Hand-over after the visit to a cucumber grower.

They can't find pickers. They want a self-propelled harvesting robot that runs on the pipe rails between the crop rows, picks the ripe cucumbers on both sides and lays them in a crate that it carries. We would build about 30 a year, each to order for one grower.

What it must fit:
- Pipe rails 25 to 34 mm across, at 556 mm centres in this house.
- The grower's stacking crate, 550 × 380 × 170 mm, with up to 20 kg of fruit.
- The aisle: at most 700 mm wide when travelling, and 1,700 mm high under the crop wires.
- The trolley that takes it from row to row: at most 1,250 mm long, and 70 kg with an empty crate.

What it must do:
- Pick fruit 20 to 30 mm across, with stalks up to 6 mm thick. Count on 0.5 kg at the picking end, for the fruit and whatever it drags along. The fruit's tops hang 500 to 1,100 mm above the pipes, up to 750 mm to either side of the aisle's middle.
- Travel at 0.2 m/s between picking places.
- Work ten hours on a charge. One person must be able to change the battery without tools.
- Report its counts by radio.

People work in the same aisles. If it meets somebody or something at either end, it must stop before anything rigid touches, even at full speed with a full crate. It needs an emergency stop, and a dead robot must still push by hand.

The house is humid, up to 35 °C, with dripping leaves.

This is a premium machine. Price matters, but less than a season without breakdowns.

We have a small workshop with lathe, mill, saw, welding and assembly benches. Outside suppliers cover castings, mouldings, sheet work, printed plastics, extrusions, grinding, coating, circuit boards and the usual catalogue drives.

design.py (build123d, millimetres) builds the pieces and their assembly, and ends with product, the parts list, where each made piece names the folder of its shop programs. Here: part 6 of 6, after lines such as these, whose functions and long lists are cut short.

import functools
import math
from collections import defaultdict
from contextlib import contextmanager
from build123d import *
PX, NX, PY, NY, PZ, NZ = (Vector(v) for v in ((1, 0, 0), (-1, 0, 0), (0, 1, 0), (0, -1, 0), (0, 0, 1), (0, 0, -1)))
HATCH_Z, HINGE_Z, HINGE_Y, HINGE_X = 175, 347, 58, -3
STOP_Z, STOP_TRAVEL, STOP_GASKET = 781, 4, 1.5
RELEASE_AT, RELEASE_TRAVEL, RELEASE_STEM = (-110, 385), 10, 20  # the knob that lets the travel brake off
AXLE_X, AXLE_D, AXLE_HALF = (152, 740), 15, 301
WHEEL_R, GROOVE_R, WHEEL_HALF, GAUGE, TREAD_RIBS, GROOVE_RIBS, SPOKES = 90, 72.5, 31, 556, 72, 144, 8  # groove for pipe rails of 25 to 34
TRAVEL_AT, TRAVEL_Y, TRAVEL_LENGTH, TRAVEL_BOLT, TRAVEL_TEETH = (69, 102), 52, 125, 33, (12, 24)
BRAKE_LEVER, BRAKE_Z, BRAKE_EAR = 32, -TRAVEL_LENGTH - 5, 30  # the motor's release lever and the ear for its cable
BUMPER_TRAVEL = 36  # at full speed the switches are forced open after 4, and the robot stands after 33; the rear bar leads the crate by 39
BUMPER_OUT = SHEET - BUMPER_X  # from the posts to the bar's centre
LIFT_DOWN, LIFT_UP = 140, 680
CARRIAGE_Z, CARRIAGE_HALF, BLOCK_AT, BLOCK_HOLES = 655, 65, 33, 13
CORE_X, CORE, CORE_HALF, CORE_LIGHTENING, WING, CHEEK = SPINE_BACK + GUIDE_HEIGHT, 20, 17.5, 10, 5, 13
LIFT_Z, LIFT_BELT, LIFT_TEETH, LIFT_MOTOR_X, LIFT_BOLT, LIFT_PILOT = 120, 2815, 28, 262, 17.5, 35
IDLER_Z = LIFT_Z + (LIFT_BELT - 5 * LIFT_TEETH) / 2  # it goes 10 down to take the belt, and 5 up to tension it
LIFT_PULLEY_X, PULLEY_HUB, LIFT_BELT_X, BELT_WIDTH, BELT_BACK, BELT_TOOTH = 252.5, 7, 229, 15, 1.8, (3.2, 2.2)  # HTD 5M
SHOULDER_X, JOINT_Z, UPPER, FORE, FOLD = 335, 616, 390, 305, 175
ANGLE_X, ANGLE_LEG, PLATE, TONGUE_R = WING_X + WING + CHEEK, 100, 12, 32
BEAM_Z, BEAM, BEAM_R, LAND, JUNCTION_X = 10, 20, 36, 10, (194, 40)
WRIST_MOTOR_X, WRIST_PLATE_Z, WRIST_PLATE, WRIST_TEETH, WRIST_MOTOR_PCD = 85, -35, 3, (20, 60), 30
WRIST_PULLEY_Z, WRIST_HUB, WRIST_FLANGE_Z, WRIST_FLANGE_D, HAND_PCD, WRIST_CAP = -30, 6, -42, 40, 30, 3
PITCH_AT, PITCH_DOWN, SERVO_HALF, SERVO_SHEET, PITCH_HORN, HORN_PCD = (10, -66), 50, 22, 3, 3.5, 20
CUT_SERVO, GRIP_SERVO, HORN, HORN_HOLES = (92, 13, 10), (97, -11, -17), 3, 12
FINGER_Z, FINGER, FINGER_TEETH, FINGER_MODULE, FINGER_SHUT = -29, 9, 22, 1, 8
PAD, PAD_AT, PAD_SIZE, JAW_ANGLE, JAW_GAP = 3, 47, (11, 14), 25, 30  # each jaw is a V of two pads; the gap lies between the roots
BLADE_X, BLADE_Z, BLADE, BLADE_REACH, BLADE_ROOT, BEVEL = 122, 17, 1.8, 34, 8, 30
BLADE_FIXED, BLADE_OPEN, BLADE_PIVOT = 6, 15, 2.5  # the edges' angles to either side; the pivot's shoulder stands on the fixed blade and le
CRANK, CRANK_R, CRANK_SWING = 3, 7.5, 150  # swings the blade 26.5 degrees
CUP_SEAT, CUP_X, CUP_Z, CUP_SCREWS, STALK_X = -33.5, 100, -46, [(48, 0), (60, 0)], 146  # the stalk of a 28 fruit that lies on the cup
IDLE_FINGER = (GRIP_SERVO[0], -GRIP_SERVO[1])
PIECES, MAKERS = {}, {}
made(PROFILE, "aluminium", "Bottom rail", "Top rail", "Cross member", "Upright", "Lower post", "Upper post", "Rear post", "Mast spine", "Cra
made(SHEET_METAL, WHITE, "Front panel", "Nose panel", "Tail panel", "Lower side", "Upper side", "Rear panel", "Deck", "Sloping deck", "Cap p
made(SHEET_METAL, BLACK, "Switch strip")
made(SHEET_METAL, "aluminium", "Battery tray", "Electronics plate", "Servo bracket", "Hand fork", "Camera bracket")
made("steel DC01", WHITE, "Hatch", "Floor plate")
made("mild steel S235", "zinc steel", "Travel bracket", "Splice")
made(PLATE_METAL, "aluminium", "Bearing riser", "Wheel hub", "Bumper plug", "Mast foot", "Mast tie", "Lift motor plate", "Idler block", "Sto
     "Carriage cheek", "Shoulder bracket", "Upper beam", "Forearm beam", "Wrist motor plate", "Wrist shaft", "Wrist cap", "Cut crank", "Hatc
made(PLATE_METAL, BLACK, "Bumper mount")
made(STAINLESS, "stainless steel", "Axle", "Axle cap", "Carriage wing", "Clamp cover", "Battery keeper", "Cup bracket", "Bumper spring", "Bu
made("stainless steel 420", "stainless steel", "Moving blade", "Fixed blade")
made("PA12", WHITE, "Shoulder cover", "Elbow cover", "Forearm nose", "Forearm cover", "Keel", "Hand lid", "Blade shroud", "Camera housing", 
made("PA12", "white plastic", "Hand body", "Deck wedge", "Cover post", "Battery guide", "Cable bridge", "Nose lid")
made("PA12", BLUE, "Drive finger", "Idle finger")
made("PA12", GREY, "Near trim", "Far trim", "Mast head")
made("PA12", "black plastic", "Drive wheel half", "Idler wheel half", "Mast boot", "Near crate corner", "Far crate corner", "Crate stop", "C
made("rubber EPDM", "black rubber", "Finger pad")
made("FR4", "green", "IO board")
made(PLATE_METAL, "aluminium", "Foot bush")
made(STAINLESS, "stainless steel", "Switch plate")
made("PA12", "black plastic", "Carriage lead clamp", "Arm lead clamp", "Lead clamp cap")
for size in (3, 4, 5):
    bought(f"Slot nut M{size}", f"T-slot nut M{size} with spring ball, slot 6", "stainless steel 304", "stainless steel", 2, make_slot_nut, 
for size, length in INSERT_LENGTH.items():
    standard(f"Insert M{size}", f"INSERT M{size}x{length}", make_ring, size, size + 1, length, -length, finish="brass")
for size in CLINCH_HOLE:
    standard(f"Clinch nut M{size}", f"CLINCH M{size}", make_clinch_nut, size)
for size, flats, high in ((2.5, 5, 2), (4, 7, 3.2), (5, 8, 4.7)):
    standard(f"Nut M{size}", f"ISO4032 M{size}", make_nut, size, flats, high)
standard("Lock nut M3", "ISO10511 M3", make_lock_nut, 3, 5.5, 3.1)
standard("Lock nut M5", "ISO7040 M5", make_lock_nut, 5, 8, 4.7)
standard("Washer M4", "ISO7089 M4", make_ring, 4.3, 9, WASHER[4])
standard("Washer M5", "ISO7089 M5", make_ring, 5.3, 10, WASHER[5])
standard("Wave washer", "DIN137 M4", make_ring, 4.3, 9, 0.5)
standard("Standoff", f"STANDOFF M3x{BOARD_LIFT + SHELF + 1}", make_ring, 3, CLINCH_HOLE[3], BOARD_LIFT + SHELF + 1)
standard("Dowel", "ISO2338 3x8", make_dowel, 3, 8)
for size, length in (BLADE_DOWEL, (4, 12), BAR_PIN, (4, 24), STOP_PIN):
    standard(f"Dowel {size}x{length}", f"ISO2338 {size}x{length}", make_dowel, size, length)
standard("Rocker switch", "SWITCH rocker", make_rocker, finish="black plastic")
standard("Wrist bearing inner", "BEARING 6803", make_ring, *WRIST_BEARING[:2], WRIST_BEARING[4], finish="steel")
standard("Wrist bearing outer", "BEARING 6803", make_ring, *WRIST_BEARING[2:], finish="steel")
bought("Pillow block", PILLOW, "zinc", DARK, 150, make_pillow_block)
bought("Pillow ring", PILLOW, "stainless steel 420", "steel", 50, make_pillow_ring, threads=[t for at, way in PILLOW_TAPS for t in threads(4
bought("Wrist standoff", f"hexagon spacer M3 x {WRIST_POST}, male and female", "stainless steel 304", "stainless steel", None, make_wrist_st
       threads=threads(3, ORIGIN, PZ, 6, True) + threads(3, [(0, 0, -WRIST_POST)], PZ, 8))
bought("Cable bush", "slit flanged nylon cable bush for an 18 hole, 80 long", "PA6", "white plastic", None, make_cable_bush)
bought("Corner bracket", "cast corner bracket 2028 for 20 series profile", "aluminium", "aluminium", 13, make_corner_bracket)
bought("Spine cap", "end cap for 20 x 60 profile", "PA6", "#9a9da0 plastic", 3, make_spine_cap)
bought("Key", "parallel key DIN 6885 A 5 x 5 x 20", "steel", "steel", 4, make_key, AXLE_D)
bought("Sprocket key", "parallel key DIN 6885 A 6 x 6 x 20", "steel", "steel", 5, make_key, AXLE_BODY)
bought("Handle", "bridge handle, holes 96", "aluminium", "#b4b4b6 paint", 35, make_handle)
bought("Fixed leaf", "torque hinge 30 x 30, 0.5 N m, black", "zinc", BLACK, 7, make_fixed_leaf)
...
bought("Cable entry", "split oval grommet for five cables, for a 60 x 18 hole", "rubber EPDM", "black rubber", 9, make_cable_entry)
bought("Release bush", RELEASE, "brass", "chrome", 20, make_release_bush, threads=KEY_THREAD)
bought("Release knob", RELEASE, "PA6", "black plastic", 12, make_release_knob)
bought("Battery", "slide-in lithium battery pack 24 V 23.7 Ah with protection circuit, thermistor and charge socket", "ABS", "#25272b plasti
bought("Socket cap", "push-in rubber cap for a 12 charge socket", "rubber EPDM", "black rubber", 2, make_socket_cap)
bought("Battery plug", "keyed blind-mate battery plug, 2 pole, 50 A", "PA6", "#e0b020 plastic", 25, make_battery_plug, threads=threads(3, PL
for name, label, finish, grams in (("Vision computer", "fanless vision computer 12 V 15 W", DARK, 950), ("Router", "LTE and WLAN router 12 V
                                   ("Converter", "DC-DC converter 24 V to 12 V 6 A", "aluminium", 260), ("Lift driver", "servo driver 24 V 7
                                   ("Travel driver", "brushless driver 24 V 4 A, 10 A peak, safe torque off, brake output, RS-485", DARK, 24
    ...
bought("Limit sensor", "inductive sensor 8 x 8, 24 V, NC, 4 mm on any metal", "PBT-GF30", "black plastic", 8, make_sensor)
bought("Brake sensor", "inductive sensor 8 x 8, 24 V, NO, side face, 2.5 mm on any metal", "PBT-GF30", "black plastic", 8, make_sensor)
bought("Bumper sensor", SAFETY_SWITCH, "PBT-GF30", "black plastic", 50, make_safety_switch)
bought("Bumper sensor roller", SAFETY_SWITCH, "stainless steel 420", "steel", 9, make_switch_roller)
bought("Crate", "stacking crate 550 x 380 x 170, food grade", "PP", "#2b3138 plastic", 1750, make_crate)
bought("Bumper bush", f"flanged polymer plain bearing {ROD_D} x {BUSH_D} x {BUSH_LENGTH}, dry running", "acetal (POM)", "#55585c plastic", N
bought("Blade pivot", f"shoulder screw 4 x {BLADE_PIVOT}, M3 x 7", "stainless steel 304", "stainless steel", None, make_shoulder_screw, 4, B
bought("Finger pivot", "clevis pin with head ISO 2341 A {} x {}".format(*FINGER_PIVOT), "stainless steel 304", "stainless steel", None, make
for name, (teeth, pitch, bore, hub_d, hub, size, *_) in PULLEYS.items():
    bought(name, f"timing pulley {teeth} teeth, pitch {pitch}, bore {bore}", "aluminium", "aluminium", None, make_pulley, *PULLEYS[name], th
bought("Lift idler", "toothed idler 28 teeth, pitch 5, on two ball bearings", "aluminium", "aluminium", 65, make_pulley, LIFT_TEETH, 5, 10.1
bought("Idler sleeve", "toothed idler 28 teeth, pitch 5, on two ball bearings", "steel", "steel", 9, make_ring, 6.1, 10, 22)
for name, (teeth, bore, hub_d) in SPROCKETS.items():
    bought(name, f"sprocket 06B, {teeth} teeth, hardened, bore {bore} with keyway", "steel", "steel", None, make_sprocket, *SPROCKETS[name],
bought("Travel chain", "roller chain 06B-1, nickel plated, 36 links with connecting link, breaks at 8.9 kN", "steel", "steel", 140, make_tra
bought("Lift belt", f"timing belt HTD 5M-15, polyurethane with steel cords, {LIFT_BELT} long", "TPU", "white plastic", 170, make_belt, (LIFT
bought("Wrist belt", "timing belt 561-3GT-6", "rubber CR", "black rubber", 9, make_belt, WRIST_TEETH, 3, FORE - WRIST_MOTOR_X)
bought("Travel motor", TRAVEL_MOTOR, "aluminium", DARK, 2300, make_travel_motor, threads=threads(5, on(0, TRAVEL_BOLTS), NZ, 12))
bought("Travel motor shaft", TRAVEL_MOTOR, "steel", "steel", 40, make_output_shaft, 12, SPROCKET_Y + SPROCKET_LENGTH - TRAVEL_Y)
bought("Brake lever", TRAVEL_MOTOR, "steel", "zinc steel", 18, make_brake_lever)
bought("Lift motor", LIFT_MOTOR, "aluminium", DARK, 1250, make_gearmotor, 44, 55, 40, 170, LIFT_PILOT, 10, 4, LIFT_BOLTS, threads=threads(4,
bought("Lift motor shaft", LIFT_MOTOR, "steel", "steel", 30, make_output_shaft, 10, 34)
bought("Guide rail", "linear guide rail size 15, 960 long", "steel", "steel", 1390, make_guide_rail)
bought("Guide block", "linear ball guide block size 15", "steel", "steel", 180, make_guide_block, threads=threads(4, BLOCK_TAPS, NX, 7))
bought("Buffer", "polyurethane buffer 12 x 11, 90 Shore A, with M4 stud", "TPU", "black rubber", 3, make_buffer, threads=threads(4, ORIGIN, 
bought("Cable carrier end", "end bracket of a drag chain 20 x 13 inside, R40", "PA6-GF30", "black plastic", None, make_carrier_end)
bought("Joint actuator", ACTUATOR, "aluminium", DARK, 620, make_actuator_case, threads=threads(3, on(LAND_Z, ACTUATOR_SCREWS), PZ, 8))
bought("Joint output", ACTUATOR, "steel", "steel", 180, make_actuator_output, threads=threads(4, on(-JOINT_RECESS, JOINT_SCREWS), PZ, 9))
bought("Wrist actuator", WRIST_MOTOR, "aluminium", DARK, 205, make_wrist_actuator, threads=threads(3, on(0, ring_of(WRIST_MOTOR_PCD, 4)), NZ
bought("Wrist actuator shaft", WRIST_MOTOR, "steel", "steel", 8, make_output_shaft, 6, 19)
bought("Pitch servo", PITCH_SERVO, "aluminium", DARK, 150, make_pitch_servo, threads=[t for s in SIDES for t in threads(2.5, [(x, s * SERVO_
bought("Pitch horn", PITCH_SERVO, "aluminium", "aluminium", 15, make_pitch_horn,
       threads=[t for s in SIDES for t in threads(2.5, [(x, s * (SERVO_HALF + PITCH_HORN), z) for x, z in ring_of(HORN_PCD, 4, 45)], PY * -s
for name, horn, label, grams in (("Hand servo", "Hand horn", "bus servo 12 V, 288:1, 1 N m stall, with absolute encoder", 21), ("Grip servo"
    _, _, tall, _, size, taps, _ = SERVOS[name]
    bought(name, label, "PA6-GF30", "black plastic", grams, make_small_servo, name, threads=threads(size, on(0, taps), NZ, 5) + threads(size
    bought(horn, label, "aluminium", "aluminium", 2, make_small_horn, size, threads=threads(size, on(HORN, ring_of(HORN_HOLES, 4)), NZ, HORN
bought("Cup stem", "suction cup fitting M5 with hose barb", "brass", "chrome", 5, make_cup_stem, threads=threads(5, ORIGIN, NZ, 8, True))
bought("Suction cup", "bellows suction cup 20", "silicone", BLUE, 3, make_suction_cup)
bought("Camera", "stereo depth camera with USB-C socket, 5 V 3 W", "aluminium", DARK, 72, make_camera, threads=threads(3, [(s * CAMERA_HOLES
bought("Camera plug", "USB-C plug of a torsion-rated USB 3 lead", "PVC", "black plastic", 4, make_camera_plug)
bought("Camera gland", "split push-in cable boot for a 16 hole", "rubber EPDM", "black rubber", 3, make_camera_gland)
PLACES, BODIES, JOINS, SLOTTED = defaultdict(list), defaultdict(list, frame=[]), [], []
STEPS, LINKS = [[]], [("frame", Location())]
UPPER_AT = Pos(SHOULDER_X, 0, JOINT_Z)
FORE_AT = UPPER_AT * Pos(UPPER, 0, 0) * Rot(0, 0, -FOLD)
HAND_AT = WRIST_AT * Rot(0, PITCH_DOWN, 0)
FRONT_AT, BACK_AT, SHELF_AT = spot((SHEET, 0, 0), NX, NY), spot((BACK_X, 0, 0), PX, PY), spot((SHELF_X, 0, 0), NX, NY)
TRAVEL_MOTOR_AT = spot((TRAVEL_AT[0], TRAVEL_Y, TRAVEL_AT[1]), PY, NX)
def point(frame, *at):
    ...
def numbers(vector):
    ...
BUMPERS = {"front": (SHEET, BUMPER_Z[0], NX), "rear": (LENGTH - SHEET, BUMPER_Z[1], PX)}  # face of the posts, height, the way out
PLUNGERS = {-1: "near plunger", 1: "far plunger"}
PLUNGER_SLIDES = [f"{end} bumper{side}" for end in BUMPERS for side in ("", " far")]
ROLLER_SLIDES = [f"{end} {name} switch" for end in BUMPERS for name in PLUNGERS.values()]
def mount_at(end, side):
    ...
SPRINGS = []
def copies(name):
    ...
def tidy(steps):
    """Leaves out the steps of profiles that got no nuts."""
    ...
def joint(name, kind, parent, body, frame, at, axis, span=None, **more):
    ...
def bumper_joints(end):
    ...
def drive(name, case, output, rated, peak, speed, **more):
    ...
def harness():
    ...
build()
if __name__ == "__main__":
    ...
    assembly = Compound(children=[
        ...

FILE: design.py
        *copies("Precharge relay"),  # Precharge relay
        *copies("Button screw M4x8"),  # Button screw M4x8
        *copies("Hatch lintel"),  # Hatch lintel
        *copies("Hatch seal"),  # Hatch seal
        *copies("Battery"),  # Battery
        *copies("Socket cap"),  # Socket cap
        *copies("Battery keeper"),  # Battery keeper
        *copies("Nose panel"),  # Nose panel
        *copies("Tail panel"),  # Tail panel
        *copies("Bumper bar"),  # Bumper bar
        *copies("Bumper plug"),  # Bumper plug
        *copies("Bumper cap"),  # Bumper cap
        *copies("Bumper spring"),  # Bumper spring
        *copies("Bumper mount"),  # Bumper mount
        *copies("Bumper sensor"),  # Bumper sensor
        *copies("Bumper sensor roller"),  # Bumper sensor roller
        *copies("Switch plate"),  # Switch plate
        *copies("Countersunk screw M3x12"),  # Countersunk screw M3x12
        *copies("Bumper rod"),  # Bumper rod
        *copies("Slotted rod"),  # Slotted rod
        *copies("Bumper bush"),  # Bumper bush
        *copies("Dowel 6x24"),  # Dowel 6x24
        *copies("Dowel 4x20"),  # Dowel 4x20
        *copies("Button screw M5x10"),  # Button screw M5x10
        *copies("Deck wedge"),  # Deck wedge
        *copies("Insert M4"),  # Insert M4
        *copies("Mast boot"),  # Mast boot
        *copies("Sloping deck"),  # Sloping deck
        *copies("Deck"),  # Deck
        *copies("Near trim"),  # Near trim
        *copies("Far trim"),  # Far trim
        *copies("Cap panel"),  # Cap panel
        *copies("Antenna jack"),  # Antenna jack
        *copies("Antenna nut"),  # Antenna nut
        *copies("Antenna"),  # Antenna
        *copies("Lower side"),  # Lower side
        *copies("Upper side"),  # Upper side
        *copies("Handle"),  # Handle
        *copies("Cap screw M4x10"),  # Cap screw M4x10
        *copies("Front panel"),  # Front panel
        *copies("Clinch nut M3"),  # Clinch nut M3
        *copies("Clinch nut M4"),  # Clinch nut M4
        *copies("Fixed leaf"),  # Fixed leaf
        *copies("Hatch leaf"),  # Hatch leaf
        *copies("Hatch"),  # Hatch
        *copies("Control plate"),  # Control plate
        *copies("Display"),  # Display
        *copies("Screen"),  # Screen
        *copies("Switch strip"),  # Switch strip
        *copies("Button screw M2.5x6"),  # Button screw M2.5x6
        *copies("Nut M2.5"),  # Nut M2.5
        *copies("Rocker switch"),  # Rocker switch
        *copies("Selector switch"),  # Selector switch
        *copies("Push button"),  # Push button
        *copies("Blue lamp"),  # Blue lamp
        *copies("Amber lamp"),  # Amber lamp
        *copies("Stop gasket"),  # Stop gasket
        *copies("Stop switch"),  # Stop switch
        *copies("Stop mushroom"),  # Stop mushroom
        *copies("Ring nut M22"),  # Ring nut M22
        *copies("Drive wheel half"),  # Drive wheel half
        *copies("Cap screw M5x35"),  # Cap screw M5x35
        *copies("Lock nut M5"),  # Lock nut M5
        *copies("Wheel hub"),  # Wheel hub
        *copies("Cap screw M5x55"),  # Cap screw M5x55
        *copies("Set screw M5x10"),  # Set screw M5x10
        *copies("Axle cap"),  # Axle cap
        *copies("Cap screw M6x12"),  # Cap screw M6x12
        *copies("Idler wheel half"),  # Idler wheel half
        *copies("Cap screw M5x70"),  # Cap screw M5x70
        *copies("Cradle saddle"),  # Cradle saddle
        *copies("Insert M5"),  # Insert M5
        *copies("Cradle front rail"),  # Cradle front rail
        *copies("Cradle bearer"),  # Cradle bearer
        *copies("Cradle rear rail"),  # Cradle rear rail
        *copies("Near crate corner"),  # Near crate corner
        *copies("Washer M4"),  # Washer M4
        *copies("Cap screw M4x12"),  # Cap screw M4x12
        *copies("Far crate corner"),  # Far crate corner
        *copies("Crate stop"),  # Crate stop
        *copies("Shoulder bracket"),  # Shoulder bracket
        *copies("Countersunk screw M5x30"),  # Countersunk screw M5x30
        *copies("Upper beam"),  # Upper beam
        *copies("Dowel"),  # Dowel
        *copies("Joint actuator"),  # Joint actuator
        *copies("Joint output"),  # Joint output
        *copies("Cap screw M3x16"),  # Cap screw M3x16
        *copies("Junction block"),  # Junction block
        *copies("Cable bridge"),  # Cable bridge
        *copies("Cap screw M3x10"),  # Cap screw M3x10
        *copies("Cable bush"),  # Cable bush
        *copies("Carriage lead clamp"),  # Carriage lead clamp
        *copies("Arm lead clamp"),  # Arm lead clamp
        *copies("Lead clamp cap"),  # Lead clamp cap
        *copies("Forearm beam"),  # Forearm beam
        *copies("Wrist bearing inner"),  # Wrist bearing inner
        *copies("Wrist bearing outer"),  # Wrist bearing outer
        *copies("Wrist shaft"),  # Wrist shaft
        *copies("Wrist pulley"),  # Wrist pulley
        *copies("Set screw M3x8"),  # Set screw M3x8
        *copies("Wrist cap"),  # Wrist cap
        *copies("Countersunk screw M4x12"),  # Countersunk screw M4x12
        *copies("Wrist standoff"),  # Wrist standoff
        *copies("Wrist motor plate"),  # Wrist motor plate
        *copies("Wrist actuator"),  # Wrist actuator
        *copies("Wrist actuator shaft"),  # Wrist actuator shaft
        *copies("Wrist pinion"),  # Wrist pinion
        *copies("Set screw M3x5"),  # Set screw M3x5
        *copies("Wrist belt"),  # Wrist belt
        *copies("Cap screw M3x8"),  # Cap screw M3x8
        *copies("Forearm nose"),  # Forearm nose
        *copies("Forearm cover"),  # Forearm cover
        *copies("Keel"),  # Keel
        *copies("Belly"),  # Belly
        *copies("Belly grommet"),  # Belly grommet
        *copies("Cap screw M3x6"),  # Cap screw M3x6
        *copies("Shoulder cover"),  # Shoulder cover
        *copies("Nose lid"),  # Nose lid
        *copies("Elbow cover"),  # Elbow cover
        *copies("Servo bracket"),  # Servo bracket
        *copies("Pitch servo"),  # Pitch servo
        *copies("Pitch horn"),  # Pitch horn
        *copies("Hand body"),  # Hand body
        *copies("Grip servo"),  # Grip servo
        *copies("Grip horn"),  # Grip horn
        *copies("Hand servo"),  # Hand servo
        *copies("Hand horn"),  # Hand horn
        *copies("Cap screw M2.5x6"),  # Cap screw M2.5x6
        *copies("Cap screw M2x10"),  # Cap screw M2x10
        *copies("Drive finger"),  # Drive finger
        *copies("Finger pad"),  # Finger pad
        *copies("Cap screw M2.5x8"),  # Cap screw M2.5x8
        *copies("Idle finger"),  # Idle finger
        *copies("Finger pivot"),  # Finger pivot
        *copies("Cup bracket"),  # Cup bracket
        *copies("Cup stem"),  # Cup stem
        *copies("Nut M5"),  # Nut M5
        *copies("Suction cup"),  # Suction cup
        *copies("Cut crank"),  # Cut crank
        *copies("Cap screw M2x5"),  # Cap screw M2x5
        *copies("Fixed blade"),  # Fixed blade
        *copies("Moving blade"),  # Moving blade
        *copies("Wave washer"),  # Wave washer
        *copies("Blade pivot"),  # Blade pivot
        *copies("Lock nut M3"),  # Lock nut M3
        *copies("Dowel 3x16"),  # Dowel 3x16
        *copies("Hand lid"),  # Hand lid
        *copies("Blade shroud"),  # Blade shroud
        *copies("Button screw M3x20"),  # Button screw M3x20
        *copies("Hand fork"),  # Hand fork
        *copies("Camera bracket"),  # Camera bracket
        *copies("Camera housing"),  # Camera housing
        *copies("Camera"),  # Camera
        *copies("Camera plug"),  # Camera plug
        *copies("Camera gland"),  # Camera gland
        *copies("Button screw M2.5x5"),  # Button screw M2.5x5
        *copies("Crate"),  # Crate
    ])
    HERE = Location()
    product = {
        "name": "Rail-running cucumber harvesting robot",
        "yearly": 30,

        "pieces": {name: PIECES[name] for name in PLACES},
        "bodies": dict(BODIES),
        "joins": JOINS,
        "joints": [
            joint("travel", "hinge", "frame", "front axle", HERE, (AXLE_X[0], 0, WHEEL_R), PY),
            joint("rear axle", "hinge", "frame", "rear axle", HERE, (AXLE_X[1], 0, WHEEL_R), PY),
            joint("travel motor", "hinge", "frame", "travel motor", HERE, (TRAVEL_AT[0], TRAVEL_Y, TRAVEL_AT[1]), PY),
            joint("lift", "slide", "frame", "carriage", HERE, (CORE_X, 0, CARRIAGE_Z), PZ, (-LIFT_DOWN, LIFT_UP)),
            joint("lift pulley", "hinge", "frame", "lift pulley", HERE, (LIFT_BELT_X, 0, LIFT_Z), PX),
            joint("lift idler", "hinge", "frame", "lift idler", HERE, (LIFT_BELT_X, 0, IDLER_Z), PX),
            joint("shoulder", "hinge", "carriage", "upper arm", UPPER_AT, (0, 0, BEAM_Z), PZ, (-100, 100), after={"elbow": FOLD}),
            joint("elbow", "hinge", "upper arm", "forearm", FORE_AT, (0, 0, BEAM_Z), PZ, (0, 2 * FOLD)),
            joint("wrist yaw", "hinge", "forearm", "wrist", FORE_AT, (FORE, 0, -PLATE / 2), PZ, (-120, 120)),
            joint("wrist motor", "hinge", "forearm", "wrist motor", FORE_AT, (WRIST_MOTOR_X, 0, WRIST_PLATE_Z), PZ),
            joint("wrist pitch", "hinge", "wrist", "hand", HAND_AT, (0, 0, 0), PY, (-PITCH_DOWN, 90 - PITCH_DOWN), after={"elbow": 90}),
            joint("grip", "hinge", "hand", "drive finger", HAND_AT, GRIP_SERVO, NZ, (-1.5, FINGER_SHUT + 20)),
            joint("idle finger", "hinge", "hand", "idle finger", HAND_AT, (*IDLE_FINGER, FINGER_Z), NZ),
            joint("cut", "hinge", "hand", "cut crank", HAND_AT, CUT_SERVO, PZ, (0, CRANK_SWING)),
            joint("blade", "hinge", "hand", "blade", HAND_AT, (BLADE_X, 0, BLADE_Z + BLADE), PZ, (-BLADE_OPEN - BLADE_FIXED - 6, 0)),
            *[one for end in BUMPERS for one in bumper_joints(end)],
            joint("hatch", "hinge", "frame", "hatch", HERE, (HINGE_X, 0, HINGE_Z), PY, (0, 120), holds_by=["Fixed leaf-1", "Hatch leaf-1"]),  # the hinges keep it open, and the magnet shut
            joint("brake release", "slide", "frame", "release knob", BACK_AT, (*RELEASE_AT, 0), PZ, (0, RELEASE_TRAVEL), holds_by=["Release bush-1", "Release knob-1"]),
            joint("brake lever", "hinge", "frame", "brake lever", TRAVEL_MOTOR_AT, (0, 0, BRAKE_Z), NZ, (0, math.ceil(math.degrees(RELEASE_TRAVEL / BRAKE_LEVER)))),
            joint("stop button", "slide", "frame", "stop button", HERE, (0, 0, STOP_Z), PX, (0, STOP_TRAVEL), holds_by=["Stop switch-1", "Stop mushroom-1"]),
        ],
        "stops": [
            {"joint": "lift", "at": -LIFT_DOWN, "between": ["Carriage core-1", "Buffer-1"]},
            {"joint": "lift", "at": LIFT_UP, "between": ["Carriage core-1", "Buffer-2"]},
            *[{"joint": name, "at": at, "between": [f"{piece}-{k}" for piece in pair]} for k, name in enumerate(PLUNGER_SLIDES, 1)
              for at, pair in ((0, ("Dowel 6x24", "Bumper mount")), (BUMPER_TRAVEL, ("Bumper cap", "Bumper bush")))],
            {"joint": "hatch", "at": 0, "between": ["Hatch-1", "Lower post-1"]},
        ],
        "loops": [{"between": [f"{end} {PLUNGERS[1]}", end + " bumper"], "type": "slot", "at": numbers(point(mount_at(end, 1), 0, 0, BUMPER_OUT)), "axis": [0, 0, 1], "along": [0, 1, 0]} for end in BUMPERS],
        "couples": [
            {"follows": "travel motor", "drive": "travel", "between": ["Travel pinion-1", "Axle sprocket-1"], "belt": "Travel chain-1"},
            {"follows": "brake lever", "drive": "brake release", "ratio": math.degrees(1 / BRAKE_LEVER), "cable": True},
            {"follows": "lift pulley", "drive": "lift", "ratio": 360 / (5 * LIFT_TEETH), "between": ["Lift pulley-1", "Belt clamp-1"], "belt": "Lift belt-1"},
            {"follows": "lift idler", "drive": "lift pulley", "between": ["Lift idler-1", "Lift pulley-1"], "belt": "Lift belt-1"},
            {"follows": "wrist motor", "drive": "wrist yaw", "between": ["Wrist pinion-1", "Wrist pulley-1"], "belt": "Wrist belt-1"},
            {"follows": "idle finger", "drive": "grip", "ratio": -1, "between": ["Idle finger-1", "Drive finger-1"]},
        ],
        "followers": [{"joint": "blade", "between": ["Moving blade-1", f"Dowel-{len(PLACES['Dowel'])}"], "pushed": True},
                      *[{"joint": name, "between": [f"Bumper sensor roller-{k}", rod], "toward": -1}
                        for k, (name, rod) in enumerate(zip(ROLLER_SLIDES, ("Bumper rod-1", "Slotted rod-1", "Bumper rod-2", "Slotted rod-2")), 1)]],
        "rolls": {"along": [1, 0, 0], "wheels": [["travel", "Drive wheel half-1"], ["rear axle", "Idler wheel half-1"]], "driven_by": "travel"},
        "springs": SPRINGS,
        "drives": [
            drive("travel", "Travel motor-1", "Travel motor shaft-1", 15, 30, 180, brake=True),
            drive("lift", "Lift motor-1", "Lift motor shaft-1", 180, 360, 200, brake=True),
            drive("shoulder", "Joint actuator-1", "Joint output-1", 7, 20, 90),
            drive("elbow", "Joint actuator-2", "Joint output-2", 7, 20, 120),
            drive("wrist yaw", "Wrist actuator-1", "Wrist actuator shaft-1", 1.7, 4, 120),
            drive("wrist pitch", "Pitch servo-1", "Pitch horn-1", 2, 9, 120),
            drive("grip", "Grip servo-1", "Grip horn-1", 1, 2.9, 60),
            drive("cut", "Hand servo-1", "Hand horn-1", 0.25, 1, 300),
        ],
        "tools": [{"on": "Hand body-1", "at": numbers(point(HAND_AT, GRIP_SERVO[0] + PAD_AT, 0, FINGER_Z)), "payload_kg": 0.5}],
        "carries": [{"on": ["Crate-1"], "newtons": 200}],
        # Rails: battery 24 V 23.7 Ah, 6 mm2 single cores to the fuse holder. Cables of 5 mm and less between battery, fuses, contactors
        #   and converter are single cores, red for plus; every other cable has its return in the same sheath.
        #   Logic: 5 A fuse, rocker switch, converter; it gives 12 V 6 A to computer, router and hand, and hands 24 V on to the IO board.
        #   Motors: 30 A fuse, two contactors in series; 16 A rated, 37 A for under a second. Their second poles carry the hand's 12 V.
        #   After a reset the first contactor closes, and the precharge relay lays the resistor across the second for 0.5 s (29 J into a short
        #   circuit); then the second closes and the relay opens. At all other times it is open, so either contactor alone cuts the rail.
        #   Branches: lift 15 A and travel 10 A on 1.5 mm2; shoulder and elbow 10 A on 1 mm2; wrist and pitch 4 A, and hand 12 V 4 A, on 0.5 mm2.
        # Travel motor, encoder and brake: travel driver, 8 mm cable. Lift motor, encoder and brake: lift driver, 8 mm cable.
        # Arm: three branches and the bus meet at the arm terminals. The 8 mm arm cable feeds the upper link's junction block, for shoulder
        #   and elbow; the 5.5 mm cable feeds the forearm's, for wrist, pitch and the two hand servos. All have own drivers and encoders.
        # Stop button and four bumper safety switches: each has two positive-opening NC contacts, one in each channel, and a four-core lead to a
        #   two-channel input of its own on the safety relay. Each channel has its own test pulses, which show a short to 24 V or between channels.
        #   If a contact opens alone, no reset is taken until both have been open. Any open contact takes the torque off lift and travel at once, so that
        #   their brakes close; the arm brakes under power, and 0.3 s later both contactors drop. It won't reset if a mirror contact stays open.
        #   The precharge relay's NC contact lies in that loop too. While the reset key is held, a pressed bumper lets the robot creep away from it.
        # Brake sensor: closed while the travel brake's lever is home, on its own input of the safety relay. The release knob frees the wheels
        #   for pushing; as long as it is out, or its cable sticks, all drives stay off and no reset is taken.
        # IO board: three RS-485 lines, each on its own serial port: arm, drivers (chained, ended in the travel driver) and display; outputs for
        #   pump, valve, fan and lamps; inputs for keys, pressure sensor and the two limit sensors (the lower one is home); USB to the computer.
        #   Camera: USB to the computer. Antennas: router.
        # Vacuum: cup, filter with the pressure sensor on its tee, valve, pump; with the valve off the cup is open to the air.
        "cables": harness(),
        "order": tidy(STEPS[0]),
        "show": [
            {"move": {"travel": 160, "lift": 300, "elbow": 40, **dict.fromkeys(PLUNGER_SLIDES, 0)}, "seconds": 1.5},
            {"move": {"shoulder": -50, "elbow": 120, "wrist yaw": 15, "wrist pitch": -PITCH_DOWN, "grip": 25}, "seconds": 1.4},
            {"move": {"shoulder": -62, "elbow": 145, "wrist yaw": 2}, "seconds": 0.6},
            {"move": {"grip": FINGER_SHUT}, "seconds": 0.4},
            {"move": {"cut": CRANK_SWING}, "seconds": 0.5},
            {"move": {"shoulder": 45, "elbow": 55, "wrist yaw": 40, "wrist pitch": 0, "lift": 120}, "seconds": 1.3},
            {"move": {"lift": -30}, "seconds": 0.8},
            {"move": {"grip": 25, "cut": 0}, "seconds": 0.5},
        ],
        "spec": {
            "size": [1110, 630, 1520],
            "grams": 60000, "volts": 24, "watts": 57, "run_hours": 10,
            "mates": [["Wrist shaft-1", f"PCD {HAND_PCD}"]],
            # 50 N on a stalk up to 29 from the blades' pivot, with half the servo's stall torque for half a second
            "work": [{"drive": "cut", "by": "motor", "out": "blade", "travel": BLADE_OPEN + BLADE_FIXED, "newtons": 1450, "rated": 500}],
            "flows": [{"of": "air", "bar": 0.6, "bore": 1.5, "in": numbers(point(HAND_AT, CUP_X + 30, 0, CUP_Z)), "out": numbers(point(HAND_AT, CUP_X - 15, 0, CUP_Z))}],  # below the air's pressure
        },
    }
